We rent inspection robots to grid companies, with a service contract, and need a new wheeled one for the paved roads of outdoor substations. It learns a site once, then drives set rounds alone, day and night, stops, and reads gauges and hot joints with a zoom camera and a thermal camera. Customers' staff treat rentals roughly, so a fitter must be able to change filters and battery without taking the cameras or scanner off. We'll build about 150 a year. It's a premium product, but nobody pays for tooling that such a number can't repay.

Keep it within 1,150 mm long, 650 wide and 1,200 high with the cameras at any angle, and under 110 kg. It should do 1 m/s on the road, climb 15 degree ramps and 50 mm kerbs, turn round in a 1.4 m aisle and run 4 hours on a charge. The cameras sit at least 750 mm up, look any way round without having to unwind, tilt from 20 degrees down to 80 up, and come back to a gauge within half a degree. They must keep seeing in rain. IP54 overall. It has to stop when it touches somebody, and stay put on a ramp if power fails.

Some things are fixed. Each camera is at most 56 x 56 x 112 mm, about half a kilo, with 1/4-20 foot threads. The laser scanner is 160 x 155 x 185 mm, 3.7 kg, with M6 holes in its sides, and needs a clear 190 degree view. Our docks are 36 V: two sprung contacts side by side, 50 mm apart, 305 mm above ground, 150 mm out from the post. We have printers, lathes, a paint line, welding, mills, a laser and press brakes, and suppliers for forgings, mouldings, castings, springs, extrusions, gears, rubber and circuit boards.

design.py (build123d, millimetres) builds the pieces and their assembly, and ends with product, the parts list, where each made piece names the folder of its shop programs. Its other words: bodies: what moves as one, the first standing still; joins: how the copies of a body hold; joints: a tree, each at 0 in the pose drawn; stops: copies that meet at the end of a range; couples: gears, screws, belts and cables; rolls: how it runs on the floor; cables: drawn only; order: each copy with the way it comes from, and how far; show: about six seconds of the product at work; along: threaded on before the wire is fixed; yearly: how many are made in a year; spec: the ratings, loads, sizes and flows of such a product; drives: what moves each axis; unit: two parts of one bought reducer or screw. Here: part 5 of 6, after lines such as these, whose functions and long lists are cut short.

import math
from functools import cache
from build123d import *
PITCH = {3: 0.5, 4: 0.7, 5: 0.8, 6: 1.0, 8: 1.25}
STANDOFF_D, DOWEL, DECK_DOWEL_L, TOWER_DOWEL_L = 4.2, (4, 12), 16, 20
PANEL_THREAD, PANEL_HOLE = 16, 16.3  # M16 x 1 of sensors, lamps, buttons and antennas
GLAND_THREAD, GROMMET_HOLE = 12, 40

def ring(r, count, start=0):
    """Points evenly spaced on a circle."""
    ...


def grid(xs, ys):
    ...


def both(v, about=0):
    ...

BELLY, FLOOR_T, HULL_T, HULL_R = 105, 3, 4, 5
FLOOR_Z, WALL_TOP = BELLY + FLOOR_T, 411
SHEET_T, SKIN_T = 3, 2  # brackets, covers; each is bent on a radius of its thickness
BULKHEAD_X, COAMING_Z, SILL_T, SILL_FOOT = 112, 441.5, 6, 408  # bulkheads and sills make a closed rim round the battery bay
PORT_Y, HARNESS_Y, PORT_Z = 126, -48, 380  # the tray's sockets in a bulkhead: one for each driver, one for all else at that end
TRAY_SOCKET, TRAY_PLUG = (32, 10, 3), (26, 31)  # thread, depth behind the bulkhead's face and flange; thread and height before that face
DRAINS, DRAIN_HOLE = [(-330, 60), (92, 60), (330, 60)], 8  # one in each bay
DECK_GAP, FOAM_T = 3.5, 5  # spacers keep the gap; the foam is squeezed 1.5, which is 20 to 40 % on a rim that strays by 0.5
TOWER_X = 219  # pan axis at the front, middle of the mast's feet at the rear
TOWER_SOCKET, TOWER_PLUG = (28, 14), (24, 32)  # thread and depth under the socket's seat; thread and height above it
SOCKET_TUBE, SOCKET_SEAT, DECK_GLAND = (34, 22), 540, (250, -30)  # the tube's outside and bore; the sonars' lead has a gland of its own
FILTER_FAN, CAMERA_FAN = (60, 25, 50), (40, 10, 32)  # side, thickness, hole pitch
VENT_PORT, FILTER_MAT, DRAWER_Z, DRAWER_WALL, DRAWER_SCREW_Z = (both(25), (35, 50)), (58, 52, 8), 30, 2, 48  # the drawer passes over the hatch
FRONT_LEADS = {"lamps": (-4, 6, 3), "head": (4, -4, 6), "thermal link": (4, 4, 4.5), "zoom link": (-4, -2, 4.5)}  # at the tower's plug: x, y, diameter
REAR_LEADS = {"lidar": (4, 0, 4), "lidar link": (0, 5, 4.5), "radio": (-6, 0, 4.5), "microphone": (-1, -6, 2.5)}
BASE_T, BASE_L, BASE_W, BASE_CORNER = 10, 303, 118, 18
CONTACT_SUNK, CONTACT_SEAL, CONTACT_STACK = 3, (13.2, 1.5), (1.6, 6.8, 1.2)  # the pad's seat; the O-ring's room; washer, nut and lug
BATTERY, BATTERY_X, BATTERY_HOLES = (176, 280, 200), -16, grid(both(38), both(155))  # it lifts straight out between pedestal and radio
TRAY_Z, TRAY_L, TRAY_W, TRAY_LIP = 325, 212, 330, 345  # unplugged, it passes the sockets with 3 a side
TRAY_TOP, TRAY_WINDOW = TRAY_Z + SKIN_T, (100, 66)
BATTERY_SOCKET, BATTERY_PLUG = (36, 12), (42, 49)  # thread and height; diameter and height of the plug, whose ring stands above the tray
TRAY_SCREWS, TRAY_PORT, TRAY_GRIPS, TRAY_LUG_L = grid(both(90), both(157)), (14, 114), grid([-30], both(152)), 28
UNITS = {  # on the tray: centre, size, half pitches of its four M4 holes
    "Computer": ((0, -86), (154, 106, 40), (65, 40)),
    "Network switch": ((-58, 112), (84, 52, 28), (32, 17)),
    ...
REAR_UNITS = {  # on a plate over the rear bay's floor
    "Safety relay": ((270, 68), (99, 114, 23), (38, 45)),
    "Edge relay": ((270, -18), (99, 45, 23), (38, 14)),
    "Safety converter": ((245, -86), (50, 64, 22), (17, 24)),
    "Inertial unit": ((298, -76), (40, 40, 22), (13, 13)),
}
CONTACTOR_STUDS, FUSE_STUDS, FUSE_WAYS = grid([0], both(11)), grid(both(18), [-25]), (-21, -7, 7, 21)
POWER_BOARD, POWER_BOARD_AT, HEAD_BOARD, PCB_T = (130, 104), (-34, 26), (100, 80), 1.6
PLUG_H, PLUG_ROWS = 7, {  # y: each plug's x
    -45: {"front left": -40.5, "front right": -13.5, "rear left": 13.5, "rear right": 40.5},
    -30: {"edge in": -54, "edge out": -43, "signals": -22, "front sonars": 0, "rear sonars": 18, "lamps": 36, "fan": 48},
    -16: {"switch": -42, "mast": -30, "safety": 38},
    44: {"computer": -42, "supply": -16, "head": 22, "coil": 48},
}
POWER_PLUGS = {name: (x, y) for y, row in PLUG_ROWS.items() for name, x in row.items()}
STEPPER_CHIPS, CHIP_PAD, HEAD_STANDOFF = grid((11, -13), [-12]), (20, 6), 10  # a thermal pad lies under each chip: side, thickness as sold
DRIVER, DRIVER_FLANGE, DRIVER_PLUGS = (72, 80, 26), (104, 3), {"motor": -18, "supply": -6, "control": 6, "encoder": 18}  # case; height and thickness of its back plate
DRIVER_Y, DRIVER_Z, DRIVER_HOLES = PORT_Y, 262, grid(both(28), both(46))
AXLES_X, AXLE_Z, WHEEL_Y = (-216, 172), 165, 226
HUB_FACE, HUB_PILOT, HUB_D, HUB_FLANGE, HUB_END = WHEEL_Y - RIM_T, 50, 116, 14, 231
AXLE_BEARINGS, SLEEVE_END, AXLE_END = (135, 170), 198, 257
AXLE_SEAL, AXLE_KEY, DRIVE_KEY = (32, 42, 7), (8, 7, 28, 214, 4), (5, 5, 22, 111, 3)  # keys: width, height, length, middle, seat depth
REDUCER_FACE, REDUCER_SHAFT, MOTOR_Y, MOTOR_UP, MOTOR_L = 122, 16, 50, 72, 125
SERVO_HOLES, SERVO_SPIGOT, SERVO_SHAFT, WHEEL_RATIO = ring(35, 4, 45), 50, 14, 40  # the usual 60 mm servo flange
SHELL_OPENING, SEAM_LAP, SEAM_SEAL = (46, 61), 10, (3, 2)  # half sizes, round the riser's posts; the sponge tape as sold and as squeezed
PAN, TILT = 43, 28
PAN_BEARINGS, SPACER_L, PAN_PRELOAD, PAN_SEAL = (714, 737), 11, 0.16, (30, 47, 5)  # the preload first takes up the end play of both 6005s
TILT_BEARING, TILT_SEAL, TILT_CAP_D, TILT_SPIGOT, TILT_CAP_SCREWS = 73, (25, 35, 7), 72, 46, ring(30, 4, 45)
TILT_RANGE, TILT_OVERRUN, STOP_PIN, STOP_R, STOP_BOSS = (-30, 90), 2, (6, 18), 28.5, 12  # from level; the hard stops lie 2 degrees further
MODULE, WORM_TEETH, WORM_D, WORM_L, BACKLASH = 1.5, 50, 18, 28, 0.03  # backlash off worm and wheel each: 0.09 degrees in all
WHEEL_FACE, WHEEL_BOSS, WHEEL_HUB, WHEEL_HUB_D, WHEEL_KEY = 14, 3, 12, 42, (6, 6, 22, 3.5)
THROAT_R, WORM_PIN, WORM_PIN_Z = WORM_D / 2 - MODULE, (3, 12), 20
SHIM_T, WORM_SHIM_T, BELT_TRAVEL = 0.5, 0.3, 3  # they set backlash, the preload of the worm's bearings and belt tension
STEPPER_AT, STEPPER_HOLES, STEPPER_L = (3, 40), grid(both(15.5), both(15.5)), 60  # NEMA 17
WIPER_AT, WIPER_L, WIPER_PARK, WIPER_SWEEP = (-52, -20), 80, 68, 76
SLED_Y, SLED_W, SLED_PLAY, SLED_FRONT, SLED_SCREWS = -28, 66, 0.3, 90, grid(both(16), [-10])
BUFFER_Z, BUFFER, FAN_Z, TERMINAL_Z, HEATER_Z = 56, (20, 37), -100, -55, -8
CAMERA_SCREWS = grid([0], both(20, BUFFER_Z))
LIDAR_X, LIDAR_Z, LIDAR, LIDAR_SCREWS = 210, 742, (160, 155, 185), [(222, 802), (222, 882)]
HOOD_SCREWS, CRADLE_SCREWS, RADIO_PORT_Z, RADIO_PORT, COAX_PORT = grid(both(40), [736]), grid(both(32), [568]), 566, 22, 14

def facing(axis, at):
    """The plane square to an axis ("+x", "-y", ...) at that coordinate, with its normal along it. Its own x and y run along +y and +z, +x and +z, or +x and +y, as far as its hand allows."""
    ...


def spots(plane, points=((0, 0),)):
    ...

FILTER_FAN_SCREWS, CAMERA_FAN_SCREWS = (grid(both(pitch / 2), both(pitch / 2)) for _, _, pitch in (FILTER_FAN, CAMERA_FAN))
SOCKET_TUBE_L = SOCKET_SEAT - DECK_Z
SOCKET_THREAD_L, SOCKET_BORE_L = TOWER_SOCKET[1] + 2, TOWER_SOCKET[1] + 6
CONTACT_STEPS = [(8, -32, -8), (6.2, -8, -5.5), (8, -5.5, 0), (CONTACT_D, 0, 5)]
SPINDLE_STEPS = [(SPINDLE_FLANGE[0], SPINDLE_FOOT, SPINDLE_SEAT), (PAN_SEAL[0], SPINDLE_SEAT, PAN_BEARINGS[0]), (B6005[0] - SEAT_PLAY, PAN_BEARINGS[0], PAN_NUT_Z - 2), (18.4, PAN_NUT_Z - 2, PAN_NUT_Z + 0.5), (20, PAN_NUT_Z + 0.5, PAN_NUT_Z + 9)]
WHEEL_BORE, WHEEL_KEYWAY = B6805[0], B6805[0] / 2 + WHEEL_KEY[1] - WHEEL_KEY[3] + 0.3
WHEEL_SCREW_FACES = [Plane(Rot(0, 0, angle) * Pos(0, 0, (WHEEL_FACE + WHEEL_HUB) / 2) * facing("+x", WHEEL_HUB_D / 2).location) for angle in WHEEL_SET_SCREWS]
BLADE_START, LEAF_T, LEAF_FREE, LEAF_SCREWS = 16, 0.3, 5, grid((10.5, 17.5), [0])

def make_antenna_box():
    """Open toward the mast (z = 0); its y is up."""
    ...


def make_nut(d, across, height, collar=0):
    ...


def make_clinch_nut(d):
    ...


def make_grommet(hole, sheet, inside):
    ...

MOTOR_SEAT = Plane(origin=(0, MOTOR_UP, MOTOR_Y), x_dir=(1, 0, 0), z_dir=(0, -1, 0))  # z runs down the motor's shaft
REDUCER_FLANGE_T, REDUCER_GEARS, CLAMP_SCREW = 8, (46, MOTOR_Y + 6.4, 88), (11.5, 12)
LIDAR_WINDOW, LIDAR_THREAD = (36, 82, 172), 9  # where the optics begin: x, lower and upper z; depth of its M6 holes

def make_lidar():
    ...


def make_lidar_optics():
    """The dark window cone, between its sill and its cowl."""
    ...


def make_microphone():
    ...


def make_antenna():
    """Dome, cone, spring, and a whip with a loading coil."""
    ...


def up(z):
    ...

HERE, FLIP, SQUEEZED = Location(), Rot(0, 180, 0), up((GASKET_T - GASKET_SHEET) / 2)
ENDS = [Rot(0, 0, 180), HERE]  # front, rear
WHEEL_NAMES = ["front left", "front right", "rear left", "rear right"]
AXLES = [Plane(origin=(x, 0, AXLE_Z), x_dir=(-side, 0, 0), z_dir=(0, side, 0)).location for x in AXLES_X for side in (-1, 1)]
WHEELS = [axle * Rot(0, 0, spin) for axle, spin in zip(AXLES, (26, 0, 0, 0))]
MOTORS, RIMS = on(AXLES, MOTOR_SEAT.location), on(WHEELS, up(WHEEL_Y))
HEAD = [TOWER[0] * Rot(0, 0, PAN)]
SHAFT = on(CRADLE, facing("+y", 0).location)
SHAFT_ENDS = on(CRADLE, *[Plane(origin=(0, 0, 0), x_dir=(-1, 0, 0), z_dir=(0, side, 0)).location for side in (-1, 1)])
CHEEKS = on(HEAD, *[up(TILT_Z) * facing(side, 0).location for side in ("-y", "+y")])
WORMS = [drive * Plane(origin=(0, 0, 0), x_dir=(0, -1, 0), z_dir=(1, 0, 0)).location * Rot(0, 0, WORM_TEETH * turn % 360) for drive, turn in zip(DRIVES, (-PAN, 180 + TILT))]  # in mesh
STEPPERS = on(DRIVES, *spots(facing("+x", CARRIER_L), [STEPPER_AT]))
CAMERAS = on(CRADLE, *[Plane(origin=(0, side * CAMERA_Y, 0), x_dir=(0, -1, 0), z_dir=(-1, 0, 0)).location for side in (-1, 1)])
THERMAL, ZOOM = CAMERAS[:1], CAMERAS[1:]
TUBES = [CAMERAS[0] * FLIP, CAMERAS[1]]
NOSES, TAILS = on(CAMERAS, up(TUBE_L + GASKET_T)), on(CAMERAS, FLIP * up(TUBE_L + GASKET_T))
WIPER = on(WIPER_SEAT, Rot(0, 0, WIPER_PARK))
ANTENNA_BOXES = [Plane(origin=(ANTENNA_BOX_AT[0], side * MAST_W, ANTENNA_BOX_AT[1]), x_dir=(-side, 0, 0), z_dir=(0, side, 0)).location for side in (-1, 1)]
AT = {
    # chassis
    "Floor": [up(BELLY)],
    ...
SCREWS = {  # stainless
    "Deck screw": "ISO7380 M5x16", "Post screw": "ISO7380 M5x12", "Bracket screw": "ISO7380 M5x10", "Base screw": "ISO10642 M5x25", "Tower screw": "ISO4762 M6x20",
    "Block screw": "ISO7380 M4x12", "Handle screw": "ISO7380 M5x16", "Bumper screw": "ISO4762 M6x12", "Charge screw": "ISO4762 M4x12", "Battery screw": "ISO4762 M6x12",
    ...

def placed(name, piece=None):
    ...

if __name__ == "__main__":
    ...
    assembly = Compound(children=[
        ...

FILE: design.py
        *placed("Radio grommet", make_grommet(RADIO_PORT, SHEET_T, 17)),  # Radio grommet
        *placed("Coax grommet", make_grommet(COAX_PORT, SHEET_T, 8)),  # Coax grommet
        *placed("Lidar", make_lidar()),  # Lidar
        *placed("Lidar optics", make_lidar_optics()),  # Lidar optics
        *placed("Microphone", make_microphone()),  # Microphone
        *placed("Microphone nut", make_clinch_nut(6)),  # Microphone nut
        *placed("Antenna box", make_antenna_box()),  # Antenna box
        *placed("Antenna box nut", make_clinch_nut(4)),  # Antenna box nut
        *placed("Antenna box screw"),  # Antenna box screw
        *placed("Antenna", make_antenna()),  # Antenna
        *placed("Antenna nut", make_nut(PANEL_THREAD, 19, 4)),  # Antenna nut
    ])


# ================================================================ the product
def of(name, k=0, shares=1):
    """The names of a piece's copies, or of the k-th of so many equal shares of them."""
    count = len(AT[name]) // shares
    return [f"{name}-{k * count + i + 1}" for i in range(count)]


def all_of(names, k=0, shares=1):
    return [copy for name in names.split(", ") for copy in of(name, k, shares)]


def place_of(copy):
    name, _, number = copy.rpartition("-")
    return AT[name][int(number) - 1]


def point(frame, x=0, y=0, z=0):
    return [round(v, 4) for v in (frame * Pos(x, y, z)).position]


def way(frame, x=0, y=0, z=0):
    return [round(v, 6) for v in (frame * Pos(x, y, z)).position - frame.position]


def made(names, material, finish, **more):
    return {name: {"folder": name.lower().replace(" ", "_"), "material": material, "finish": finish, **more} for name in names.split(", ")}


def bought(names, what, **more):
    return {name: {"bought": what, **more} for name in names.split(", ")}


def threads(plane, points, d, depth, pitch=None, male=False):
    """Threads that run in from a plane."""
    return [{"male": male, "d": d, "pitch": pitch or PITCH[d], "from": point(p), "to": point(p, z=-depth)} for p in spots(plane, points)]


def stud(d, pitch, length):
    return threads(Plane.XY, [(0, 0)], d, length, pitch, male=True)


SHEET, BAR_STOCK = "aluminium 5052-H32", "aluminium 6061-T6"
BLACK, BLUE, GREY, SILVER = "#1b1c1f paint", "#3f6da8 paint", "#c9ccc8 paint", "#cfd0d4 paint"
REDUCER = "right-angle planetary reducer, 60 frame, 40:1, 44 N m rated and 80 peak, hollow 16 output, tapped flange"
WHEEL_MOTOR = "servo motor 36 V 200 W 3000 rpm, 60 frame, with 24 V spring brake of 0.64 N m and encoder"
STEPPER = "stepper motor NEMA 17, 24 V, 1.5 A, 0.45 N m, with encoder"
WIPER_MOTOR = "reversing gear motor 24 V 2 W, 20 rpm, 16 mm, two-ear flange, sealed shaft, with end switches"
MARKER_LAMP, WIPER_BLADE = "LED panel lamp M16, 24 V 1 W, IP67", f"wiper blade in a stainless spine with saddle, {WIPER_L - 2 - BLADE_START} long"
LIDAR_UNIT, SPOT_LAMP, SLIP_RING = "2D lidar 24 V 22 W, 190 deg, 80 m, IP67", "LED spot lamp 24 V 9 W, IP66", "capsule slip ring, 6 ways of 3 A and two Ethernet links"
UNIT_RATINGS = {
    "Computer": ("fanless computer 24 V 30 W, CAN, digital inputs and six serial ports", 1500), "Network switch": ("Ethernet switch 24 V 3 W, 5 ports, one with PoE", 150),
    "Converter": ("DC-DC converter 36 V to 24 V 12 A", 240), "Contactor": ("DC contactor 100 A, 24 V coil with suppressor, mirror contact", 200),
    "Fuse block": ("fuse block 58 V 100 A with 0 V bus, four 25 A blade fuses", 130), "Inertial unit": ("inertial unit 24 V 1 W", 50),
    "Safety relay": ("safety relay 24 V 4 W, two channels, monitored reset, two instant and two delayed contacts of 6 A", 235),
    "Edge relay": ("safety edge relay 24 V 3 W, category 3, two 8.2 kohm inputs, two safety contacts, 15 ms", 130), "Safety converter": ("DC-DC converter 36 V to 24 V 3 A", 90),
}

pieces = {
    **made("Floor, Side wall, Front wall, Rear wall, Bulkhead, Sill, Sonar bracket, Mast shell, Mast panel, Mast lid", SHEET, BLACK),
    **made("Deck, Front cover, Rear cover, Hatch", SHEET, BLUE),
    **made("Bumper plate, Bumper gusset, Bumper rib, Bumper rail", SHEET, "#46484c paint"),
    **made("Tray, Relay plate, Camera sled, Drive plate, Motor plate, Base plate, Lidar shim", SHEET, "aluminium"),
    **made("Sun shield, Lamp bracket, Riser plate", SHEET, GREY),
    **made("Rim half", SHEET, BLACK),
    **made("Handle block, Knob block", "aluminium 6063-T6", BLACK),
    **made("Tower post", "aluminium 6063-T6", "aluminium"),
    **made("Riser post, Mast foot, Mast bar, Axle housing, Reducer flange, Wheel hub, Worm carrier, Camera hub", BAR_STOCK, "aluminium"),
    **made("Bulkhead ledge, Wall ledge, Tray lug, Neck, Tilt cap, Thermal bezel, Wiper arm", BAR_STOCK, BLACK),
    **made("Pan base, Zoom cap, Thermal cap, Rear cap", BAR_STOCK, GREY),
    **made("Camera tube", "aluminium 6063-T6", GREY),
    **made("Head body, Head cover", "aluminium A356", GREY),
    **made("Stub axle", "alloy steel 42CrMo4", "zinc steel", threads=threads(facing("+z", AXLE_END), [(0, 0)], 16, AXLE_END - HUB_END - 2.5, 1.5, male=True)),
    **made("Worm shaft", "alloy steel 42CrMo4", "steel"),
    **made("Pan spindle", "stainless steel 303", "stainless steel", threads=threads(facing("+z", SPINDLE_STEPS[-1][2]), [(0, 0)], 20, 8.5, 1, male=True)),
    **made("Seal sleeve, Tilt shaft, Spacer, Tilt spacer", "stainless steel 303", "stainless steel"),
    **made("Carrier shim", "stainless steel 304", "stainless steel"),
    **made("Wiper spring", "stainless spring steel 301", "stainless steel", flexible=True),
    **made("Charge contact", "brass C360", "silver", threads=threads(facing("-z", CONTACT_STEPS[0][1]), [(0, 0)], 8, CONTACT_STEPS[0][2] - CONTACT_STEPS[0][1], male=True)),
    **made("Charge block", "acetal (POM)", "black plastic"),
    **made("Socket tube", "acetal (POM)", "black plastic", threads=threads(facing("-z", -TOWER_SOCKET[1]), [(0, 0)], TOWER_SOCKET[0], TOWER_SOCKET[1] - 2.5, 1, male=True)
           + threads(facing("+z", SOCKET_TUBE_L), [(0, 0)], TOWER_SOCKET[0], SOCKET_THREAD_L, 1)),
    **made("Wheel trim", "ABS", SILVER),
    **made("Pedestal front, Pedestal back, Left front wing, Right front wing, Left back wing, Right back wing", SHEET, "#c6cbcf paint"),
    **made("Radio hood, Radio cradle, Antenna box, Filter drawer", "PA12", "black plastic"), **made("Vent hood, Vent shelf", SHEET, "aluminium"), **made("Left seam strip, Right seam strip", "PETG", "black plastic"),
    **made("Head gasket, Cap gasket, Riser gasket", "rubber EPDM", "grey rubber"),
    **made("Deck gasket, Hatch gasket, Pedestal gasket", "foam", "black rubber"),  # closed-cell EPDM sponge, self-adhesive
    **made("Power board, Head board", "FR4", "green plastic"),
    **{name: {"bought": size, "finish": "stainless steel"} for name, size in SCREWS.items()},
    **bought("Driver nut, Antenna box nut, Shell nut, Vent nut, Drawer nut", "CLINCH M4"), **bought("Bracket nut", "CLINCH M5"), **bought("Bumper nut, Battery nut, Housing nut, Mast plug nut, Microphone nut", "CLINCH M6"), **bought("Mast plug washer", "heavy washer DIN 7349, 6.4 x 17 x 3", material="stainless steel 304", finish="stainless steel"),
    **bought("Tray standoff", "STANDOFF M3x8"), **bought("Head standoff", "STANDOFF M3x10"), **bought("Relay standoff", "STANDOFF M4x12"), **bought("Radio insert, Hood insert", "INSERT M4x8"),
    **bought("Worm", f"stock worm, module {MODULE}, one start, case-hardened and ground, bore 8", material="case-hardening steel 16MnCr5", finish="steel"),
    **bought("Worm wheel", f"stock throated worm wheel, module {MODULE}, {WORM_TEETH} teeth, CuSn12, with finished bore, keyway and holes", material="phosphor bronze", finish="bronze",
             threads=[t for face in WHEEL_SCREW_FACES for t in threads(face, [(0, 0)], 6, (WHEEL_HUB_D - WHEEL_BORE) / 2)]),
    **bought("Worm pin", "ISO2338 {}x{}".format(*WORM_PIN)), **bought("Deck dowel", f"ISO2338 {DOWEL[0]}x{DECK_DOWEL_L}"), **bought("Tower dowel", f"ISO2338 {DOWEL[0]}x{TOWER_DOWEL_L}"),
    **bought("Thermal pad", "thermal gap pad {0} x {0} x {1}, 3 W/mK, self-adhesive".format(*CHIP_PAD), material="silicone", finish="grey rubber"),
    **bought("Sonar nut, Button nut, Marker lamp nut, Spot lamp nut, Antenna nut", "panel nut M16 x 1, 19 across flats", material="brass C360", finish="chrome", threads=threads(facing("+z", 4), [(0, 0)], PANEL_THREAD, 4, 1)),
    **bought("Gland, Deck gland", "GLAND M12", finish="black plastic"), **bought("Gland nut, Deck gland nut", "ISO4035 M12x1.5"),
    **bought("Deck washer", f"spacer washer 5.3 x 10 x {DECK_GAP}", material=BAR_STOCK, finish="aluminium"), **bought("Rim nut", "ISO7040 M5", finish="stainless steel"),
    **bought("Contact washer", "ISO7089 M8"), **bought("Contact nut", "ISO4032 M8"), **bought("Axle washer", "heavy washer DIN 7349, 17 x 40 x 6", material="steel C45", finish="zinc steel"), **bought("Axle nut", "ISO10511 M16x1.5"), **bought("Home magnet", "MAGNET 6x3"),
    **bought("Contact seal", "ORING 8x2", material="rubber EPDM"), **bought("Contact lug", "ring lug M8, 4 mm2, tinned", material="copper", finish="silver"), **bought("Lug nut", "ISO7040 M8"),
    **bought("Stop pin", "ISO2338 {}x{}".format(*STOP_PIN)), **bought("Head dowel, Carrier dowel", "ISO2338 {}x{}".format(*DOWEL)),
    **bought("Worm shim", f"shim ring DIN 988, 16 x 22 x {WORM_SHIM_T}", material="spring steel", finish="steel"), **bought("Pan bearing inner, Pan bearing outer", "BEARING 6005"),
    **bought("Axle bearing inner, Axle bearing outer", "BEARING 6205"), **bought("Head bearing inner, Head bearing outer", "BEARING 6805"), **bought("Worm bearing inner, Worm bearing outer", "BEARING 608"),
    **{name: {"bought": "lip seal {} x {} x {}".format(*size), "material": "rubber NBR", "finish": "black rubber"} for name, size in (("Axle seal", AXLE_SEAL), ("Pan seal", PAN_SEAL), ("Tilt seal", TILT_SEAL))},
    **{name: {"bought": "parallel key DIN 6885 A {} x {} x {}".format(*size), "material": "steel C45", "finish": "steel"} for name, size in (("Hub key", AXLE_KEY), ("Drive key", DRIVE_KEY), ("Wheel key", WHEEL_KEY))},
    **bought("Spindle nut", "locknut KM4, M20 x 1", material="steel C45", finish="steel", threads=threads(facing("+z", 6), [(0, 0)], 20, 6, 1)),
    **{name: {"bought": f"cable grommet {hole} x {wall}", "material": "rubber EPDM", "finish": "black rubber"} for name, hole, wall in (
        ("Base grommet", GROMMET_HOLE, BASE_T), ("Radio grommet", RADIO_PORT, SHEET_T), ("Coax grommet", COAX_PORT, SHEET_T))},
    **bought("Tower socket", "keyed circular panel socket M28, 26 ways of 5 A with screened pairs, IP67", finish="black plastic", grams=30, threads=stud(TOWER_SOCKET[0], 1, TOWER_SOCKET[1]) + threads(facing("+z", 14), [(0, 0)], TOWER_PLUG[0], 10, 1, male=True)),
    **bought("Tower plug", "keyed circular cable plug M24, 26 ways, potted, IP67", finish="black plastic", grams=35, threads=threads(facing("-z", 4), [(0, 0)], TOWER_PLUG[0], 12, 1)),
    **bought("Tower socket nut", "panel nut M28 x 1", material="PA6", finish="black plastic", threads=threads(facing("+z", 5), [(0, 0)], TOWER_SOCKET[0], 5, 1)),
    **bought("Tray socket", "coded circular panel socket M32, modular, 2 ways of 25 A and up to 40 of 3 A with screened pairs", finish="black plastic", grams=24,
             threads=stud(TRAY_SOCKET[0], 1, TRAY_SOCKET[1]) + threads(facing("+z", TRAY_SOCKET[2]), [(0, 0)], TRAY_PLUG[0], TRAY_SOCKET[1], 1)),
    **bought("Tray plug", "coded circular cable plug M26, modular, 2 ways of 25 A and up to 40 of 3 A", finish="black plastic", grams=30, threads=threads(facing("+z", TRAY_SOCKET[2]), [(0, 0)], TRAY_PLUG[0], 8, 1, male=True)),
    **bought("Tray socket nut", "panel nut M32 x 1", material="PA6", finish="black plastic", threads=threads(facing("+z", 5), [(0, 0)], TRAY_SOCKET[0], 5, 1)),
    **bought("Battery plug", "keyed circular power plug M36, 2 ways of 100 A, 6 of 20 A and 6 for signals, touch-proof", finish="#d8691e plastic", grams=90, threads=threads(facing("-z", 0), [(0, 0)], BATTERY_SOCKET[0], BATTERY_SOCKET[1] + 3, 1.5)),
    **bought("Filter fan", "fan 60 x 25, 24 V 4 W, IP55", finish="black plastic", grams=65, threads=threads(facing("-z", 0), FILTER_FAN_SCREWS, 3, FILTER_FAN[1])),
    **bought("Filter mat", "open-cell filter mat G3, {} x {} x {}".format(*FILTER_MAT), material="foam", finish="grey rubber"),
    **bought("Drawer screw", "knurled thumb screw DIN 464, M4 x 8", material="stainless steel 303", finish="stainless steel", threads=stud(4, PITCH[4], 8)),
    **bought("Seam seal", f"self-adhesive EPDM sponge strip {SEAM_LAP} x {SEAM_SEAL[0]}", material="foam", finish="grey rubber"),
    **bought("Drain valve", f"duckbill drain valve {DRAIN_HOLE} x {FLOOR_T}", material="rubber EPDM", finish="black rubber"),
    **bought("Lid seal", f"self-adhesive EPDM sponge strip 15 x {FOAM_T}", material="foam", finish="black rubber"),
    **bought("Sled buffer", "self-adhesive rubber buffer {} x {}".format(*BUFFER), material="rubber EPDM", finish="black rubber"),
    **bought("Port plug", "blanking plug 6.5", material="rubber EPDM", finish="black rubber"), **bought("Port bush", "cable bush 6.5 x 3", material="rubber EPDM", finish="black rubber"),
    **bought("Safety edge", "switching safety edge 26 x 26, with 8.2 kohm end resistor, self-adhesive, 530 long", material="rubber EPDM", finish="#38393c rubber", grams=220),
    **bought("Handle", "bow handle, 102 centres", material="zinc", finish="chrome", grams=95),
    **bought("Star knob", "star knob 42, M6 x 14 stud", material="PA6", finish="black plastic", grams=24, threads=stud(6, 1, 14)),
    **bought("Sonar", "ultrasonic sensor M16, 24 V 0.4 W, RS-485, IP67", finish="black plastic", grams=25, threads=stud(16, 1, 22)),
    **bought("Marker lamp", MARKER_LAMP, finish="#3b3d40 paint", grams=13, threads=stud(16, 1, 16)), **bought("Marker lamp lens", MARKER_LAMP, finish="#e9dc9a plastic", grams=1),
    **bought("Push button", "momentary push button switch M16, 24 V 2 A, IP67", finish="stainless steel", grams=20, threads=stud(16, 1, 26)),
    **bought("Key switch", "key switch M16, spring return, 24 V 2 A, IP67", finish="stainless steel", grams=30, threads=stud(16, 1, 26)),
    **bought("Stop button", "emergency stop switch 22 mm, 40 mushroom, two normally closed contacts and one normally open, 24 V 6 A", finish="#c8372d plastic", grams=55, threads=stud(22, 1, 16)),
    **bought("Stop button nut", "panel nut M22 x 1", material="PA6", finish="black plastic", threads=threads(facing("+z", 6), [(0, 0)], 22, 6, 1)),
    **bought("Battery", "LiFePO4 battery 36 V 50 Ah in its box, with BMS protection, thermistor, heating film and a fuse in each port", finish="#5b6168 paint", grams=17500,
             threads=threads(facing("+z", BATTERY[2] + BATTERY_SOCKET[1]), [(TRAY_PORT[0] - BATTERY_X, TRAY_PORT[1])], *BATTERY_SOCKET, 1.5, male=True)),
    **{name: {"bought": what, "grams": grams, "finish": "#34373c paint", "threads": threads(facing("-z", 0), grid(*map(both, (UNITS | REAR_UNITS)[name][2])), 4, 9)} for name, (what, grams) in UNIT_RATINGS.items()},
    **bought("Servo driver", "servo driver 36 V, 10 A, 30 A peak, soft start, separate 24 V logic and brake supply, CAN, safe torque off, inputs for quick stop and brake release", finish="#2c3e57 paint", grams=240),
    **bought("Reducer", REDUCER, finish="aluminium", grams=950, threads=threads(Plane(MOTOR_SEAT.origin, x_dir=(1, 0, 0), z_dir=(0, 1, 0)), SERVO_HOLES, 5, 12) + threads(facing("+z", REDUCER_FACE), SERVO_HOLES, 5, REDUCER_FLANGE_T)),
    **bought("Reducer output", REDUCER, finish="steel", grams=330), **bought("Reducer input", REDUCER, finish="steel", grams=110, threads=threads(facing("+x", -0.75), [CLAMP_SCREW], 4, 11)),
    **bought("Wheel motor", WHEEL_MOTOR, finish="black paint", grams=1100), **bought("Wheel motor rotor", WHEEL_MOTOR, finish="steel", grams=300),
    **bought("Tyre", "pneumatic tyre 85/60-9 with tube, block tread", material="rubber NR", finish="#232427 rubber", grams=1400),
    **bought("Slip ring", SLIP_RING, finish="black plastic", grams=25), **bought("Slip ring rotor", SLIP_RING, finish="black plastic", grams=15),
    **bought("Stepper", STEPPER, finish="black paint", grams=320, threads=threads(Plane.XY, STEPPER_HOLES, 3, 5)), **bought("Stepper rotor", STEPPER, finish="steel", grams=80),
    **{name: {"bought": f"timing pulley GT2, {teeth} teeth, {shaft} bore", "material": BAR_STOCK, "finish": "aluminium", "threads": threads(facing("+x", hub), [(0, 3.5)], 3, hub - shaft / 2)}
       for name, teeth, shaft, hub in (("Worm pulley", 30, 8, 9), ("Motor pulley", 20, 5, 7.7))},
    **bought("Belt", "timing belt GT2, 130 x 6", material="rubber CR", finish="black rubber"),
    **bought("Home switch", "Hall switch 5 V, flange mount", finish="black plastic", grams=4),
    **bought("Zoom window", "toughened glass disc 80 x 3", material="glass", finish="clear"),
    **bought("Thermal window", "germanium window 46 x 2", material="glass", finish="#4d5a82 plastic", grams=18),
    **{name: {"bought": what, "finish": "black paint", "grams": grams, "threads": threads(facing("-y", SLED_Y), CAMERA_SCREWS, 6.35, 7, 1.27)}
       for name, what, grams in (("Zoom camera", "network zoom camera 30x, 24 V 5 W", 420), ("Thermal camera", "thermal camera 640 x 480, 24 V 4 W", 480))},
    **bought("Camera screw", "camera screw 1/4-20 UNC x 7", material="stainless steel 304", finish="stainless steel", threads=stud(6.35, 1.27, 7)),
    **bought("Fan", "fan 40 x 10, 24 V 1 W", finish="black plastic", grams=15, threads=threads(facing("-z", 0), CAMERA_FAN_SCREWS, 3, CAMERA_FAN[1])),
    **bought("Terminal strip", "plug-in terminal strip, two rows of 9 ways", finish="green plastic", grams=18, threads=threads(facing("-z", 0), grid(both(18), [0]), 3, 8)),
    **bought("Heater", "PTC heating pad 24 V 5 W, self-adhesive, with thermostat and thermal fuse", material="silicone", finish="#b5532f rubber", grams=6),
    **bought("Wiper motor", WIPER_MOTOR, finish="steel", grams=38), **bought("Wiper shaft", WIPER_MOTOR, finish="stainless steel", grams=5),
    **bought("Wiper blade", WIPER_BLADE, material="rubber EPDM", finish="black rubber"), **bought("Blade spine", WIPER_BLADE, material="stainless steel 304", finish="black paint"),
    **bought("Blade nut", "ISO10511 M3", finish="stainless steel"),
    **bought("Spot lamp", SPOT_LAMP, finish="#d3d5d4 paint", grams=240, threads=stud(16, 1, 13)), **bought("Spot lamp lens", SPOT_LAMP, finish="#56657f plastic", grams=10),
    **bought("Lidar", LIDAR_UNIT, finish="#d0d1cb paint", grams=3100, threads=[t for y in (-LIDAR[1] / 2, LIDAR[1] / 2 - LIDAR_THREAD) for t in threads(facing("-y", y), [(x - LIDAR_X, z - LIDAR_Z) for x, z in LIDAR_SCREWS], 6, LIDAR_THREAD)]),
    **bought("Lidar optics", LIDAR_UNIT, finish="#121317 plastic", grams=600),
    **bought("Microphone", "dome microphone 24 V 0.5 W, IP65, hollow M6 stud", finish="white plastic", grams=60, threads=stud(6, 1, 14)),
    **bought("Radio", "outdoor wireless bridge 24 V 7 W, IP66", finish="black plastic", grams=450),
    **bought("Antenna", "sprung whip antenna 5 GHz, M16 base", finish="stainless steel", grams=70, threads=stud(16, 1, 13)),
}


def hinge(name, on_body, frame, **more):
    """A joint about a frame's z; the body that it moves has the same name."""
    return {"name": name, "type": "hinge", "on": on_body, "moves": name, "at": point(frame), "axis": way(frame, z=1), **more}


AXES = ("pan", "tilt")
bodies = {
    "chassis": ["Floor-1"],
    **{f"{name} wheel": all_of("Stub axle, Seal sleeve, Wheel hub, Reducer output, Axle bearing inner, Hub key, Drive key, Axle washer, Axle nut, Rim half, Rim screw, Rim nut, Tyre, Wheel trim, Wheel bolt, Trim screw", k, 4) for k, name in enumerate(WHEEL_NAMES)},
    **{f"{name} rotor": all_of("Wheel motor rotor, Reducer input, Clamp screw", k, 4) for k, name in enumerate(WHEEL_NAMES)},
    "pan": all_of("Head body, Neck, Pan seal, Neck screw, Pan bearing outer, Head bearing outer, Head dowel, Carrier dowel, Worm shim, Slip ring rotor, Head cover, Head gasket, Drive plate, Head cover screw, Drive plate screw, Carrier screw, Head standoff, "
                  "Head board, Head board screw, Thermal pad, Worm carrier, Carrier shim, Worm bearing outer, Motor plate, Motor plate screw, Stepper, Stepper screw, Belt, Home switch, Home switch screw, Tilt cap, Tilt seal, Tilt cap screw")
           + ["Stop pin-1", "Stop pin-2"],
    "tilt": all_of("Tilt shaft, Camera hub, Hub set screw, Camera tube, Hub screw, Cap gasket, Thermal cap, Zoom cap, Rear cap, Front cap screw, Rear cap screw, Zoom window, Thermal bezel, Thermal window, Sun shield, Shield screw, "
                   "Lamp bracket, Spot lamp, Spot lamp lens, Spot lamp nut, Port plug, Port bush, Camera sled, Sled screw, Thermal camera, Zoom camera, Camera screw, Fan, Terminal strip, Fan screw, Heater, Wiper motor")
            + all_of("Wiper motor screw, Sled buffer, Head bearing inner, Wheel set screw, Tilt spacer") + all_of("Worm wheel, Wheel key, Home magnet", 1, 2) + ["Stop pin-3"],
    **{f"{axis} worm": all_of("Worm, Worm shaft, Worm pin, Worm bearing inner, Worm pulley", k, 2) + of("Pulley screw", 2 * k, 4) for k, axis in enumerate(AXES)},
    **{f"{axis} rotor": all_of("Stepper rotor, Motor pulley", k, 2) + of("Pulley screw", 2 * k + 1, 4) for k, axis in enumerate(AXES)},
    "wiper": all_of("Wiper shaft, Wiper arm, Wiper spring, Wiper spring screw, Wiper blade, Blade spine, Blade screw, Blade nut, Wiper screw"),
}

TILT_STOPS = [TILT_RANGE[0] - TILT_OVERRUN - TILT, TILT_RANGE[1] + TILT_OVERRUN - TILT]
joints = [
    *[{**hinge(f"{name} wheel", "chassis", rim), "axis": [0, 1, 0]} for name, rim in zip(WHEEL_NAMES, RIMS)],
    *[hinge(f"{name} rotor", "chassis", motor) for name, motor in zip(WHEEL_NAMES, MOTORS)],
    hinge("pan", "chassis", HEAD[0] * up(PAN_BEARINGS[1])),
    hinge("tilt", "pan", SHAFT[0], range=TILT_STOPS),
    *[hinge(f"{axis} worm", "pan", worm) for axis, worm in zip(AXES, WORMS)],
    *[hinge(f"{axis} rotor", "pan", stepper) for axis, stepper in zip(AXES, STEPPERS)],
    hinge("wiper", "tilt", WIPER[0], range=[-WIPER_SWEEP, 0]),
]


def joined(names, hosts, how):
    """Each copy with its host; the copies are shared out evenly among the hosts."""
    return [[copy, host, how] for name in names.split(", ") for k, host in enumerate(hosts) for copy in of(name, k, len(hosts))]


END_WALLS = ["Front wall-1", "Rear wall-1"]
joins = [
    *joined("Side wall, Front wall, Rear wall, Bulkhead", ["Floor-1"], "weld"),  # TIG
    *[[wall, side, "weld"] for wall in END_WALLS + of("Bulkhead") for side in of("Side wall")],

    *joined("Sill", of("Side wall"), "weld"), *[[piece, bulkhead, "weld"] for piece in of("Sill") for bulkhead in of("Bulkhead")],
    *joined("Bulkhead ledge", of("Bulkhead"), "weld"), *joined("Wall ledge", END_WALLS, "weld"), *[[bar, side, "weld"] for bar in of("Bulkhead ledge") for side in of("Side wall")],
    *joined("Bumper gusset, Bumper rib, Bumper rail", of("Bumper plate"), "weld"), *joined("Tray lug", of("Side wall"), "weld"), ["Mast lid-1", "Mast shell-1", "weld"],
    *joined("Left front wing, Right front wing", ["Pedestal front-1"], "weld"), *joined("Left back wing, Right back wing", ["Pedestal back-1"], "weld"),
    *joined("Driver nut", of("Bulkhead"), "press"), *joined("Housing nut", 2 * of("Side wall"), "press"), *joined("Bumper nut", END_WALLS, "press"), *joined("Battery nut, Relay standoff", ["Floor-1"], "press"), *joined("Bracket nut, Vent nut", of("Deck"), "press"),
    *joined("Antenna box nut", ["Mast shell-1"], "press"), ["Mast plug nut-1", "Mast shell-1", "press"], *joined("Tray standoff", ["Tray-1"], "press"), *joined("Head standoff", ["Drive plate-1"], "press"),
    *joined("Vent shelf", of("Vent hood"), "weld"), *joined("Drawer nut", of("Vent hood"), "press"), ["Microphone nut-1", "Mast panel-1", "press"],
    *joined("Shell nut", ["Pedestal front-1", "Pedestal back-1"], "press"), *joined("Radio insert", ["Radio cradle-1", "Radio hood-1"], "press"), *joined("Hood insert", ["Radio hood-1"], "press"),  # inserts are sunk in hot
    # A shoulder holds every bearing ring as well. Seals, m6 pins and clinched parts have their oversize or knurl as sold, and are drawn at the hole's size
    *joined("Axle seal", of("Axle housing"), "press"), *joined("Axle bearing inner", of("Stub axle"), "press"),
    *joined("Carrier dowel", of("Worm carrier"), "press"), *joined("Head dowel", ["Head body-1"], "press"), *joined("Worm bearing inner, Worm pin", of("Worm shaft"), "press"), *joined("Worm pin", of("Worm"), "press"),
    *joined("Deck dowel", [f"{bar} ledge-{n}" for n in (1, 2) for bar in ("Bulkhead", "Wall")], "press"), *joined("Tower dowel", [f"Tower post-{n}" for n in (1, 4, 5, 8)], "press"),
    *joined("Pan bearing outer", ["Neck-1"], "press"), *joined("Head bearing outer", of("Tilt cap"), "press"), *joined("Stop pin", ["Head body-1", "Head body-1", "Worm wheel-2"], "press"),
    *joined("Pan seal", ["Neck-1"], "press"), *joined("Tilt seal", of("Tilt cap"), "press"),
    *joined("Reducer input", of("Wheel motor rotor"), "clamp"),
    *joined("Safety edge", of("Bumper rail"), "glue"), *joined("Deck gasket", of("Deck"), "glue"), ["Hatch gasket-1", "Hatch-1", "glue"], *joined("Home magnet", of("Worm wheel"), "glue"), *joined("Heater", of("Camera sled"), "glue"),
    ["Zoom window-1", "Zoom cap-1", "glue"], ["Thermal bezel-1", "Thermal cap-1", "glue"], ["Thermal window-1", "Thermal bezel-1", "glue"],  # silicone
    *joined("Left seam strip, Right seam strip", ["Pedestal front-1"], "glue"), *joined("Seam seal", ["Left seam strip-1", "Right seam strip-1"], "glue"),
    ["Pedestal gasket-1", "Base plate-1", "glue"], ["Riser gasket-1", "Riser plate-1", "glue"], *joined("Thermal pad", ["Drive plate-1"], "glue"),
    ["Lid seal-1", "Mast lid-1", "glue"], *joined("Sled buffer", of("Camera sled"), "glue"),
    ["Port plug-1", "Camera tube-1", "press"], ["Port bush-1", "Camera tube-2", "press"],
]


# ---------------------------------------------------------------- order of assembly
def put(copies, frame=HERE, x=0, y=0, z=0):
    """One step: the copies come from (x, y, z) away in the frame."""
    travel = math.hypot(x, y, z)
    return [{"put": [copies] if isinstance(copies, str) else copies, "from": way(frame, x / travel, y / travel, z / travel), "travel": travel} if travel else {"put": [copies]}]


def put_by(copies, frame, *moves):
    return [{"put": [copies] if isinstance(copies, str) else copies, "path": [way(frame, *move) for move in moves]}]


def axial(copies, travel=40):
    """Steps for copies that come along their own z, like screws; those that come the same way share a step."""
    ways = {}
    for copy in copies:
        ways.setdefault(tuple(way(place_of(copy), z=1)), []).append(copy)
    return [step for same in ways.values() for step in put(same, place_of(same[0]), z=travel)]


def from_inside(copies, *moves, lean=1):
    """Screws that are lowered into the hull, and brought to their holes by these moves in their own frame."""
    return [{"put": copies, "path": [way(place_of(copies[0]), *move) for move in moves] + [[0, 0, 120], [math.copysign(50, place_of(copies[0]).position.X) * lean, 0, 200]]}]


def group(name, *steps):
    return [{"group": name, "steps": [step for some in steps for step in some]}]


def bearing(kind, number):
    return [f"{kind} bearing inner-{number}", f"{kind} bearing outer-{number}"]


def chassis_steps():
    steps = []
    for k, wall in enumerate(END_WALLS):
        steps += group(f"end wall {k}", put(wall), put(f"Wall ledge-{k + 1}", ENDS[k], x=-70), axial(of("Bumper nut", k, 2)))
        steps += group(f"bulkhead {k}", put(f"Bulkhead-{k + 1}"), put(f"Bulkhead ledge-{k + 1}", ENDS[k], x=40), axial(of("Driver nut", k, 2)))
        steps += group(f"side wall {k}", put(f"Side wall-{k + 1}"), put(of("Tray lug", k, 2), ENDS[k], y=-40), axial(of("Housing nut", k, 4) + of("Housing nut", k + 2, 4)))
    steps += put("Floor-1") + axial(of("Relay standoff"), -20)
    for name in ("side wall 0", "side wall 1", "bulkhead 0", "bulkhead 1", "end wall 0", "end wall 1"):
        steps += put(f"@{name}", z=340)
    steps += put(of("Sill"), z=50) + axial(of("Battery nut")) + axial(of("Deck dowel")) + axial(of("Drain valve"), -20)  # nuts and dowels after welding
    steps += axial(of("Gland"), 60) + axial(of("Gland nut"), 50)
    steps += group("relay plate", put("Relay plate-1"), put([f"{name}-1" for name in REAR_UNITS], z=40), axial(of("Rear unit screw"))) + put("@relay plate", z=330) + axial(of("Relay plate screw"), 330)
    for k, end in enumerate(ENDS):
        steps += group(f"bumper {k}", put(f"Bumper plate-{k + 1}"), put(all_of("Bumper gusset, Bumper rib", k, 2), z=-50), put(f"Bumper rail-{k + 1}", z=-50))
        steps += put(f"@bumper {k}", end, x=60) + put(of("Handle block", k, 2) + of("Knob block", k, 2), end, y=50)
        steps += put_by(of("Bumper screw", k, 2), end, (40, 0, 0), (0, 0, -100)) + put(f"Safety edge-{k + 1}", end, x=50) + axial(of("Tray socket", k, 2), 20) + axial(of("Tray socket nut", k, 2), 30)
    steps += axial(all_of("Block screw, Stop button, Push button, Key switch"), 60) + axial(all_of("Stop button nut, Button nut"), 50)
    steps += group("charger", put("Charge block-1"), *[axial(of(name)) for name in ("Contact seal", "Charge contact", "Contact washer", "Contact nut", "Contact lug", "Lug nut")])
    steps += put("@charger", x=50) + from_inside(of("Charge screw"), (0, 0, 60), lean=0)
    for k, end in enumerate(ENDS):  # while the bays are empty
        steps += put_by(of("Servo driver", k, 2), end, (32, 0, 0), (0, 0, 220)) + from_inside(of("Driver screw", k, 2), (0, 0, 40))
    for k, axle in enumerate(AXLES):
        n = k + 1
        steps += group(f"axle {k}", put(f"Stub axle-{n}"), put(bearing("Axle", 2 * k + 1), axle, z=-60), put(bearing("Axle", 2 * k + 2), axle, z=100), put(f"Drive key-{n}", WHEELS[k], x=20))
        steps += group(f"module {k}", put(f"Axle housing-{n}"), put(f"Axle seal-{n}", axle, z=-70), put(f"@axle {k}", axle, z=-130), put(f"Reducer flange-{n}", axle, z=-50), put(f"Seal sleeve-{n}", axle, z=80), put(f"Hub key-{n}", WHEELS[k], x=30))
        steps += put(f"@module {k}", axle, z=110) + axial(of("Housing screw", k, 4), 100)
    for k, axle in enumerate(AXLES):
        steps += group(f"gear motor {k}", [{"put": all_of("Reducer, Reducer output, Reducer input", k, 4)}], put(all_of("Wheel motor, Wheel motor rotor", k, 4), z=60), axial(of("Motor screw", k, 4), 130), axial(of("Clamp screw", k, 4), 50))
        steps += put_by(f"@gear motor {k}", axle, (0, 0, -32), (0, 300, 0)) + axial(of("Reducer screw", k, 4), 150)
    for k, end in enumerate(ENDS):
        steps += group(f"sonars {k}", put(f"Sonar bracket-{k + 1}"), axial(of("Sonar", k, 2)), axial(of("Sonar nut", k, 2), 24))
        steps += group(f"vent hood {k}", put(f"Vent hood-{k + 1}"), put_by(f"Drawer nut-{k + 1}", end, (20, 0, 0), (0, 0, -60)), put(f"Vent shelf-{k + 1}", z=-40))
        steps += group(f"deck {k}", put(f"Deck-{k + 1}"), axial(all_of("Bracket nut, Vent nut, Socket tube, Deck gland", k, 2) + of("Filter fan") * (k == 0)), axial(of("Filter fan screw") * (k == 0)), put(f"@vent hood {k}", z=130),
                       put(of("Tower post", k, 2), z=40), axial(all_of("Tower dowel, Tower socket", k, 2)), axial(of("Vent screw", k, 2), 80), axial(all_of("Post screw, Tower socket nut, Deck gland nut", k, 2)),  # a base plate is the jig for the posts
                       put(f"Deck gasket-{k + 1}", z=-30), axial(of("Deck washer", k, 2)))
        steps += put(f"@deck {k}", z=60) + axial(of("Deck screw", k, 2), 140) + put(f"@sonars {k}", z=140) + axial(of("Bracket screw", k, 2), 140) + put(("Front cover-1", "Rear cover-1")[k], z=170)
    return steps + axial(of("Handle")) + axial(of("Handle screw"))


def service_steps():
    """What is changed in service goes in last, past both towers."""
    steps = put_by("Battery-1", HERE, (0, 0, 345), (0, -400, 0)) + axial(of("Battery screw"), 350)
    steps += group("tray", put("Tray-1"), axial(of("Tray standoff"), -20), put([f"{name}-1" for name in UNITS], z=70), axial(of("Unit screw")), put("Power board-1", z=70), axial(of("Power board screw")))
    steps += put_by("@tray", HERE, (0, 0, 130), (0, -400, 0)) + axial(of("Tray screw"), 130) + axial(of("Battery plug"), 140)
    for k, end in enumerate(ENDS):
        steps += put_by(of("Tray plug", k, 2), end, (-12, 0, 0), (0, 0, 90))
    steps += group("hatch", put("Hatch-1"), put("Hatch gasket-1", z=-70)) + put_by("@hatch", HERE, (0, 0, 60), (0, -450, 0)) + axial(of("Star knob"))
    for k, end in enumerate(ENDS):
        steps += group(f"filter {k}", put(f"Filter drawer-{k + 1}"), axial(of("Filter mat", k, 2))) + put(f"@filter {k}", end, x=-110) + axial(of("Drawer screw", k, 2), 60)
    return steps


def mast_steps():
    steps = group("cradle", put("Radio cradle-1"), axial(of("Radio insert", 0, 2))) + group("hood", put("Radio hood-1"), axial(of("Radio insert", 1, 2)), axial(of("Hood insert")))
    for k in range(2):
        steps += group(f"antenna {k}", put(f"Antenna box-{k + 1}"), axial(of("Antenna", k, 2)), put_by(f"Antenna nut-{k + 1}", ANTENNA_BOXES[k], (0, -14, 0), (0, 0, -50)))
    steps += group("mast shell", put("Mast shell-1"), put("Mast lid-1", z=40), put("Lid seal-1", x=60), axial(all_of("Antenna box nut, Mast plug nut"), 20), axial(of("Mast plug washer")), axial(of("Mast plug")),
                   axial(of("Radio grommet"), 130), axial(of("Coax grommet"), 20), put("@cradle", x=-50), axial(of("Radio screw", 0, 2), 130), put_by("Radio-1", HERE, (0, 0, 20), (-60, 0, 0)), put_by("@hood", HERE, (0, 0, 30), (-60, 0, 0)),
                   axial(of("Radio screw", 1, 2), 130), axial(of("Pinch screw")))
    steps += group("mast", put("Base plate-2"), axial(of("Base grommet", 1, 2)), put(of("Mast foot"), z=60), axial(of("Tower screw", 1, 2)), put("@mast shell", z=80), put(of("Mast bar"), x=110), axial(of("Mast screw")),
                   put(all_of("Lidar, Lidar optics"), x=90), put(of("Lidar shim"), x=170), axial(of("Lidar screw")),
                   put("@antenna 0", y=-50), put("@antenna 1", y=50), axial(of("Antenna box screw"), 60))
    steps += put("@mast", z=90) + axial(of("Base screw", 1, 2), 50) + put_by("Tower plug-2", HERE, (0, 0, 15), (90, 0, 0))  # the harness goes in, and is plugged, through the open back
    steps += group("mast panel", put("Mast panel-1"), axial(of("Microphone nut")), axial(of("Microphone")))
    return steps + put("@mast panel", x=140) + axial(of("Panel screw"), 90)


def head_steps():
    head, back = HEAD[0], (220, 0, 0)
    steps = group("riser plate", put("Riser plate-1"), put("Riser gasket-1", z=-20))
    steps += group("riser", put("Base plate-1"), axial(of("Base grommet", 0, 2) + of("Pedestal gasket")), put(of("Riser post"), z=40), axial(of("Tower screw", 0, 2)), put("@riser plate", z=40), axial(of("Riser screw")))
    steps += put("@riser", z=90) + axial(of("Base screw", 0, 2), 200)
    steps += group("pan base", put("Pan base-1"), put("Pan spindle-1", z=-140), axial(of("Spindle screw"), 60), put(all_of("Slip ring, Slip ring rotor"), z=-140), axial(of("Slip ring screw"), 60))
    # The plug hangs on the slip ring's leads and goes ahead through the riser plate; its ring is turned between the posts.
    steps += put("Tower plug-1", z=130) + put("@pan base", z=40) + axial(of("Pan base screw"), 60)
    for k, half in enumerate(("front", "back")):
        steps += group(f"{half} shell", put(f"Pedestal {half}-1"), put(f"Right {half} wing-1", y=40), put(f"Left {half} wing-1", y=-40), put_by(of("Shell nut", k, 2), ENDS[k], (0, 0, -15), (-80, 0, 0)))
    steps += group("pedestal front", put("@front shell"), axial(all_of("Marker lamp, Marker lamp lens")), axial(of("Marker lamp nut"), 110), put(all_of("Left seam strip, Right seam strip"), x=30), put(of("Seam seal"), x=30))
    steps += put("@pedestal front", x=-110) + put("@back shell", x=110) + axial(of("Shell screw"), 150)
    steps += group("neck", put("Neck-1"), put(bearing("Pan", 1), z=-40), put("Spacer-1", z=40), put(bearing("Pan", 2), z=40), put("Pan seal-1", z=-20))
    steps += group("head body", put("Head body-1"), axial(of("Stop pin")[:2], -30), axial(of("Head dowel"), 20), put("@neck", z=-50), axial(of("Neck screw"))) + put("@head body", z=100)
    steps += put_by("Wheel key-1", HERE, (10, 0, 0), (0, 0, 40), way(head, *back))
    for k in range(2):
        steps += group(f"worm wheel {k}", put(f"Worm wheel-{k + 1}"), axial(of("Home magnet", k, 2), 20), axial(["Stop pin-3"] * k, -20))
        steps += group(f"tilt cap {k}", put(f"Tilt cap-{k + 1}"), put(f"Tilt seal-{k + 1}", CHEEKS[k], z=-30), put(bearing("Head", k + 1), CHEEKS[k], z=-30))
    steps += put_by("@worm wheel 0", head, (0, 0, 45), back) + put_by("Spindle nut-1", head, (0, 0, 20), back)
    steps += group("tilt shaft", put("Tilt shaft-1"), put("Wheel key-2", SHAFT[0], x=20))
    steps += put_by("@worm wheel 1", head, (0, 20, 0), back) + put("@tilt shaft", CHEEKS[1], z=230)  # one hand holds the wheel through the open back, the other pushes the shaft
    steps += put("@tilt cap 1", CHEEKS[1], z=60) + put("Tilt spacer-1", CHEEKS[0], z=70) + put("@tilt cap 0", CHEEKS[0], z=60) + axial(of("Tilt cap screw")) + axial(of("Wheel set screw"), 90)
    for k, worm in enumerate(WORMS):
        n = k + 1
        steps += group(f"worm {k}", put(f"Worm shaft-{n}"), put(f"Worm-{n}", worm, z=-60), axial(of("Worm pin", k, 2), 20), put(bearing("Worm", 2 * k + 1), worm, z=-20), put(bearing("Worm", 2 * k + 2), worm, z=40))
        steps += group(f"worm drive {k}", put(f"Worm carrier-{n}"), axial(of("Carrier dowel", k, 2), 20), put(f"Worm shim-{n}", worm, z=80), put(f"@worm {k}", worm, z=80), put(f"Motor plate-{n}", worm, z=40), axial(of("Motor plate screw", k, 2)),
                       put(all_of("Stepper, Stepper rotor", k, 2), worm, z=-100), axial(of("Stepper screw", k, 2)), axial(all_of("Worm pulley, Motor pulley", k, 2)), axial(of("Pulley screw", k, 2), 12),
                       [{"put": [f"Belt-{n}"], "in_place": "threaded"}],  # it is slipped over the pulleys with the stepper slid in
                       axial(of("Home switch", k, 2)), axial(of("Home switch screw", k, 2)))
    steps += group("drives", put("Drive plate-1"), axial(of("Head standoff"), -20), axial(of("Carrier shim")), put("@worm drive 0", head, x=-70), put("@worm drive 1", head, x=-70), axial(all_of("Carrier screw, Thermal pad")), axial(of("Head board")), axial(of("Head board screw")))
    steps += put("@drives", head, x=80) + axial(of("Drive plate screw")) + axial(of("Head gasket")) + put("Head cover-1", head, x=60) + axial(of("Head cover screw"), 60)
    steps += group("thermal bezel", put("Thermal bezel-1"), axial(of("Thermal window")))
    steps += group("nose 0", put("Thermal cap-1"), put("@thermal bezel", NOSES[0], z=50))
    steps += group("wiper arm", put("Wiper arm-1"), axial(of("Wiper spring"), 20), axial(of("Wiper spring screw"), 20), axial(all_of("Wiper blade, Blade spine"), -20), axial(of("Blade screw"), 20), axial(of("Blade nut"), 20))
    steps += group("nose 1", put("Zoom cap-1"), axial(of("Zoom window"), 50), axial(all_of("Wiper motor, Wiper shaft"), -60), axial(of("Wiper motor screw"), 60), put("@wiper arm", NOSES[1], z=50), axial(of("Wiper screw"), 30))
    for k, camera in enumerate(CAMERAS):
        n = k + 1
        steps += group(f"tube {k}", put(f"Camera tube-{n}"), put_by(f"Camera hub-{n}", TUBES[k], (-20, 0, 0), (0, 0, 170)), axial(of("Hub screw", k, 2)), axial([("Port plug-1", "Port bush-1")[k]], 20))
        steps += group(f"sled {k}", put(f"Rear cap-{n}"), put(f"Cap gasket-{2 * n}", camera, z=20), put(f"Camera sled-{n}", camera, z=40), axial(of("Sled screw", k, 2), 240),
                       put([("Thermal camera-1", "Zoom camera-1")[k], f"Fan-{n}", f"Terminal strip-{n}", f"Heater-{n}"], camera, y=110), axial(all_of("Camera screw, Fan screw, Sled buffer", k, 2), 50))
        steps += put(f"@tube {k}", SHAFT_ENDS[k], z=50) + axial(of("Hub set screw", k, 2), 130) + put(f"@sled {k}", camera, z=-290) + axial(of("Rear cap screw", k, 2))
        steps += put(f"Cap gasket-{2 * n - 1}", camera, z=30) + put(f"@nose {k}", camera, z=70) + axial(of("Front cap screw", k, 2), 70) + put(f"Sun shield-{n}", camera, y=60)
    steps += put("Lamp bracket-1", ZOOM[0], y=40) + axial(of("Shield screw"), 70) + axial(all_of("Spot lamp, Spot lamp lens")) + axial(of("Spot lamp nut"), 30)
    return steps


def wheel_steps():
    steps = []
    for k, axle in enumerate(AXLES):
        steps += group(f"wheel {k}", put(f"Tyre-{k + 1}"), axial(of("Rim half", k, 4), 70), axial(of("Rim screw", k, 4), 60), axial(of("Rim nut", k, 4), 60))
        steps += put(f"Wheel hub-{k + 1}", axle, z=70) + axial(of("Axle washer", k, 4)) + axial(of("Axle nut", k, 4)) + put(f"@wheel {k}", axle, z=90)
        steps += axial(of("Wheel bolt", k, 4), 60) + axial(of("Wheel trim", k, 4), 60) + axial(of("Trim screw", k, 4), 70)
    return steps


order = chassis_steps() + head_steps() + mast_steps() + wheel_steps() + service_steps()

# ---------------------------------------------------------------- cables
def run(d, points, body="chassis", frame=HERE):
    """Stations along a way of straight lengths, with each corner rounded to a little over three diameters."""
    points = [(frame * Pos(*p)).position for p in points]
    ways = [(b - a).normalized() for a, b in zip(points, points[1:])]
    stations = [(points[0], ways[0])]
    for corner, before, after in zip(points[1:], ways, ways[1:]):
        reach = 3.1 * d * math.tan(math.radians(before.get_angle(after) / 2))
        stations += [(corner - before * reach, before), (corner + after * reach, after)]
    stations.append((points[-1], ways[-1]))
    kept = [b for a, b in zip([None, *stations], stations) if not a or (b[0] - a[0]).dot(b[1]) > 0.5]
    return [[body, [round(v, 2) for v in at], [round(v, 4) for v in heading]] for at, heading in kept]


def cable(d, *points, body="chassis", frame=HERE, colour="black", then=()):
    return {"d": d, "finish": f"{colour} rubber", "through": run(d, points, body, frame) + list(then)}


def arch(a, b, z):
    """Up from a, across at height z, and down to b."""
    return [a, (*a[:2], z), (*b[:2], z), b]


def chain(d, places, tail):
    """A loop from the back of each panel-mounted unit to the back of the next."""
    back = lambda place: [point(place, z=-tail), point(place, z=-tail - 4.5 * d)]
    return [cable(d, *back(a), *back(b)[::-1]) for a, b in zip(places, places[1:])]


def plug(name):
    x, y = POWER_PLUGS[name]
    return (POWER_BOARD_AT[0] + x, POWER_BOARD_AT[1] + y, TRAY_Z + 8 + PCB_T + PLUG_H)


def top_of(name, x=0, y=0):
    height = (UNITS | REAR_UNITS)[name][1][2]
    return tuple(point(AT[name][0], x, y, height - 8 * (name in ("Computer", "Converter"))))


SOCKET_Z, MOTOR_TOP, DRIVER_TOP, DRIVER_X = FLOOR_Z + BATTERY[2] + BATTERY_PLUG[1], AXLE_Z + MOTOR_UP + MOTOR_L, DRIVER_Z + DRIVER[1] / 2 + PLUG_H, BULKHEAD_X + SHEET_T + 16
PLUG_TAIL, SOCKET_TAIL = BULKHEAD_X - TRAY_PLUG[1], BULKHEAD_X + TRAY_SOCKET[1]
HARNESS = {  # the leads round the middle plug of the front and of the rear bulkhead
    -1: [*FRONT_LEADS, "sonars", "edge", "fan"],
    1: [*REAR_LEADS, "charge minus", "charge plus", "safety", "inertial", "wake", "safety supply", "edge", "sonars"],
}


def through_bulkhead(name, end, d, start, turn, *onward, colour="black"):
    """Two cables: from a unit on the tray to the middle plug of a bulkhead (end: -1 front, 1 rear); and from its socket, level as far as (x, y) of turn, and onward."""
    u, v = ring(7.5, len(HARNESS[end]))[HARNESS[end].index(name)]
    y, z = end * HARNESS_Y + u, PORT_Z + v
    yield cable(d, start, (*start[:2], z), (end * (PLUG_TAIL - 30), y, z), (end * PLUG_TAIL, y, z), colour=colour)
    yield cable(d, (end * SOCKET_TAIL, y, z), (end * (SOCKET_TAIL + 10), y, z), (*turn, z), *onward, colour=colour)


def tray_cables():
    x, y = TRAY_PORT
    yield cable(8.5, *arch((x + 8, y - 12, SOCKET_Z), top_of("Contactor", *CONTACTOR_STUDS[1]), 414), colour="red")
    yield cable(8.5, *arch(top_of("Contactor", *CONTACTOR_STUDS[0]), top_of("Fuse block", *FUSE_STUDS[1]), 414), colour="red")
    yield cable(8.5, *arch((x - 4, y - 14, SOCKET_Z), top_of("Fuse block", *FUSE_STUDS[0]), 400))
    yield cable(6.5, *arch((x - 1, y, SOCKET_Z), top_of("Converter", -9, 0), 380), colour="red")
    yield cable(3, *arch((x - 15, y - 6, SOCKET_Z), top_of("Computer", 5, 44), 394), colour="grey")
    yield cable(6.5, *arch(top_of("Converter", -9, -20), plug("supply"), 384), colour="red")
    yield cable(4, *arch(plug("computer"), top_of("Computer", -67, 44), 398))
    yield cable(4, *arch(plug("signals"), top_of("Computer", -49, 44), 380), colour="grey")
    yield cable(3, *arch(plug("switch"), top_of("Network switch", -10, -16), 372))
    yield cable(4, *arch(plug("coil"), top_of("Contactor", -23, 16)[:2] + (TRAY_TOP + 14,), 364), colour="yellow")
    yield cable(5, *arch(top_of("Network switch", 8, 0), top_of("Computer", -58, 36), 406), colour="blue")
    yield cable(3, *arch(top_of("Converter", 18, 18), (*TRAY_SCREWS[-1], TRAY_TOP + 2), 372), colour="green")  # bonds the hull to 0 V
    for k, (name, colour) in enumerate((("charge minus", "black"), ("charge plus", "red"))):  # to the charging contacts' lugs
        u, v, w = point(AT["Contact lug"][k], z=CONTACT_STACK[2] / 2)
        yield from through_bulkhead(name, 1, 4.5, (x + 10, y + 6 * k, SOCKET_Z), (u, v), (u, v, w + 7.5), colour=colour)


def wheel_cables():
    for name, way_x, (x, side) in zip(WHEEL_NAMES, FUSE_WAYS, grid(AXLES_X, (-1, 1))):
        end = 1 if x > 0 else -1
        driver = {what: (end * DRIVER_X, side * (DRIVER_Y + y), DRIVER_TOP) for what, y in DRIVER_PLUGS.items()}
        for what, d, start, over, colour in (("supply", 8, top_of("Fuse block", way_x), 426 + 8 * (side > 0), "red"), ("control", 5.5, plug(name), 404, "grey")):
            level = lambda x: (end * x, driver[what][1], PORT_Z)
            yield cable(d, start, (*start[:2], over), level(PLUG_TAIL - 45), level(PLUG_TAIL), colour=colour)
            yield cable(d, level(SOCKET_TAIL), level(SOCKET_TAIL + 6 * d), (*driver[what][:2], DRIVER_TOP + 10), driver[what], colour=colour)
        yield cable(7, *arch(driver["motor"], (x - 13 * end, side * MOTOR_Y, MOTOR_TOP), 386), colour="orange")
        yield cable(5, *arch(driver["encoder"], (x + 13 * end, side * MOTOR_Y, MOTOR_TOP), 396), colour="green")


def through_deck(name, end, start, *onward, colour="black"):
    """Three cables: from the tray to the bulkhead, from there up the tube to the tower's socket, and from the tower's plug onward. A bare height is a point straight above the plug."""
    x, y, d = (REAR_LEADS if end > 0 else FRONT_LEADS)[name]
    at = (end * TOWER_X + x, y)
    yield from through_bulkhead(name, end, d, start, at, (*at, SOCKET_SEAT - TOWER_SOCKET[1]), colour=colour)
    yield cable(d, *[p if isinstance(p, (tuple, list)) else (*at, p) for p in (SOCKET_SEAT + TOWER_PLUG[1], *onward)], colour=colour)


def down_to(name, x=0, y=0):
    """The last length of a lead that drops onto a unit in the rear bay."""
    return [(*top_of(name, x, y)[:2], 220), top_of(name, x, y)]
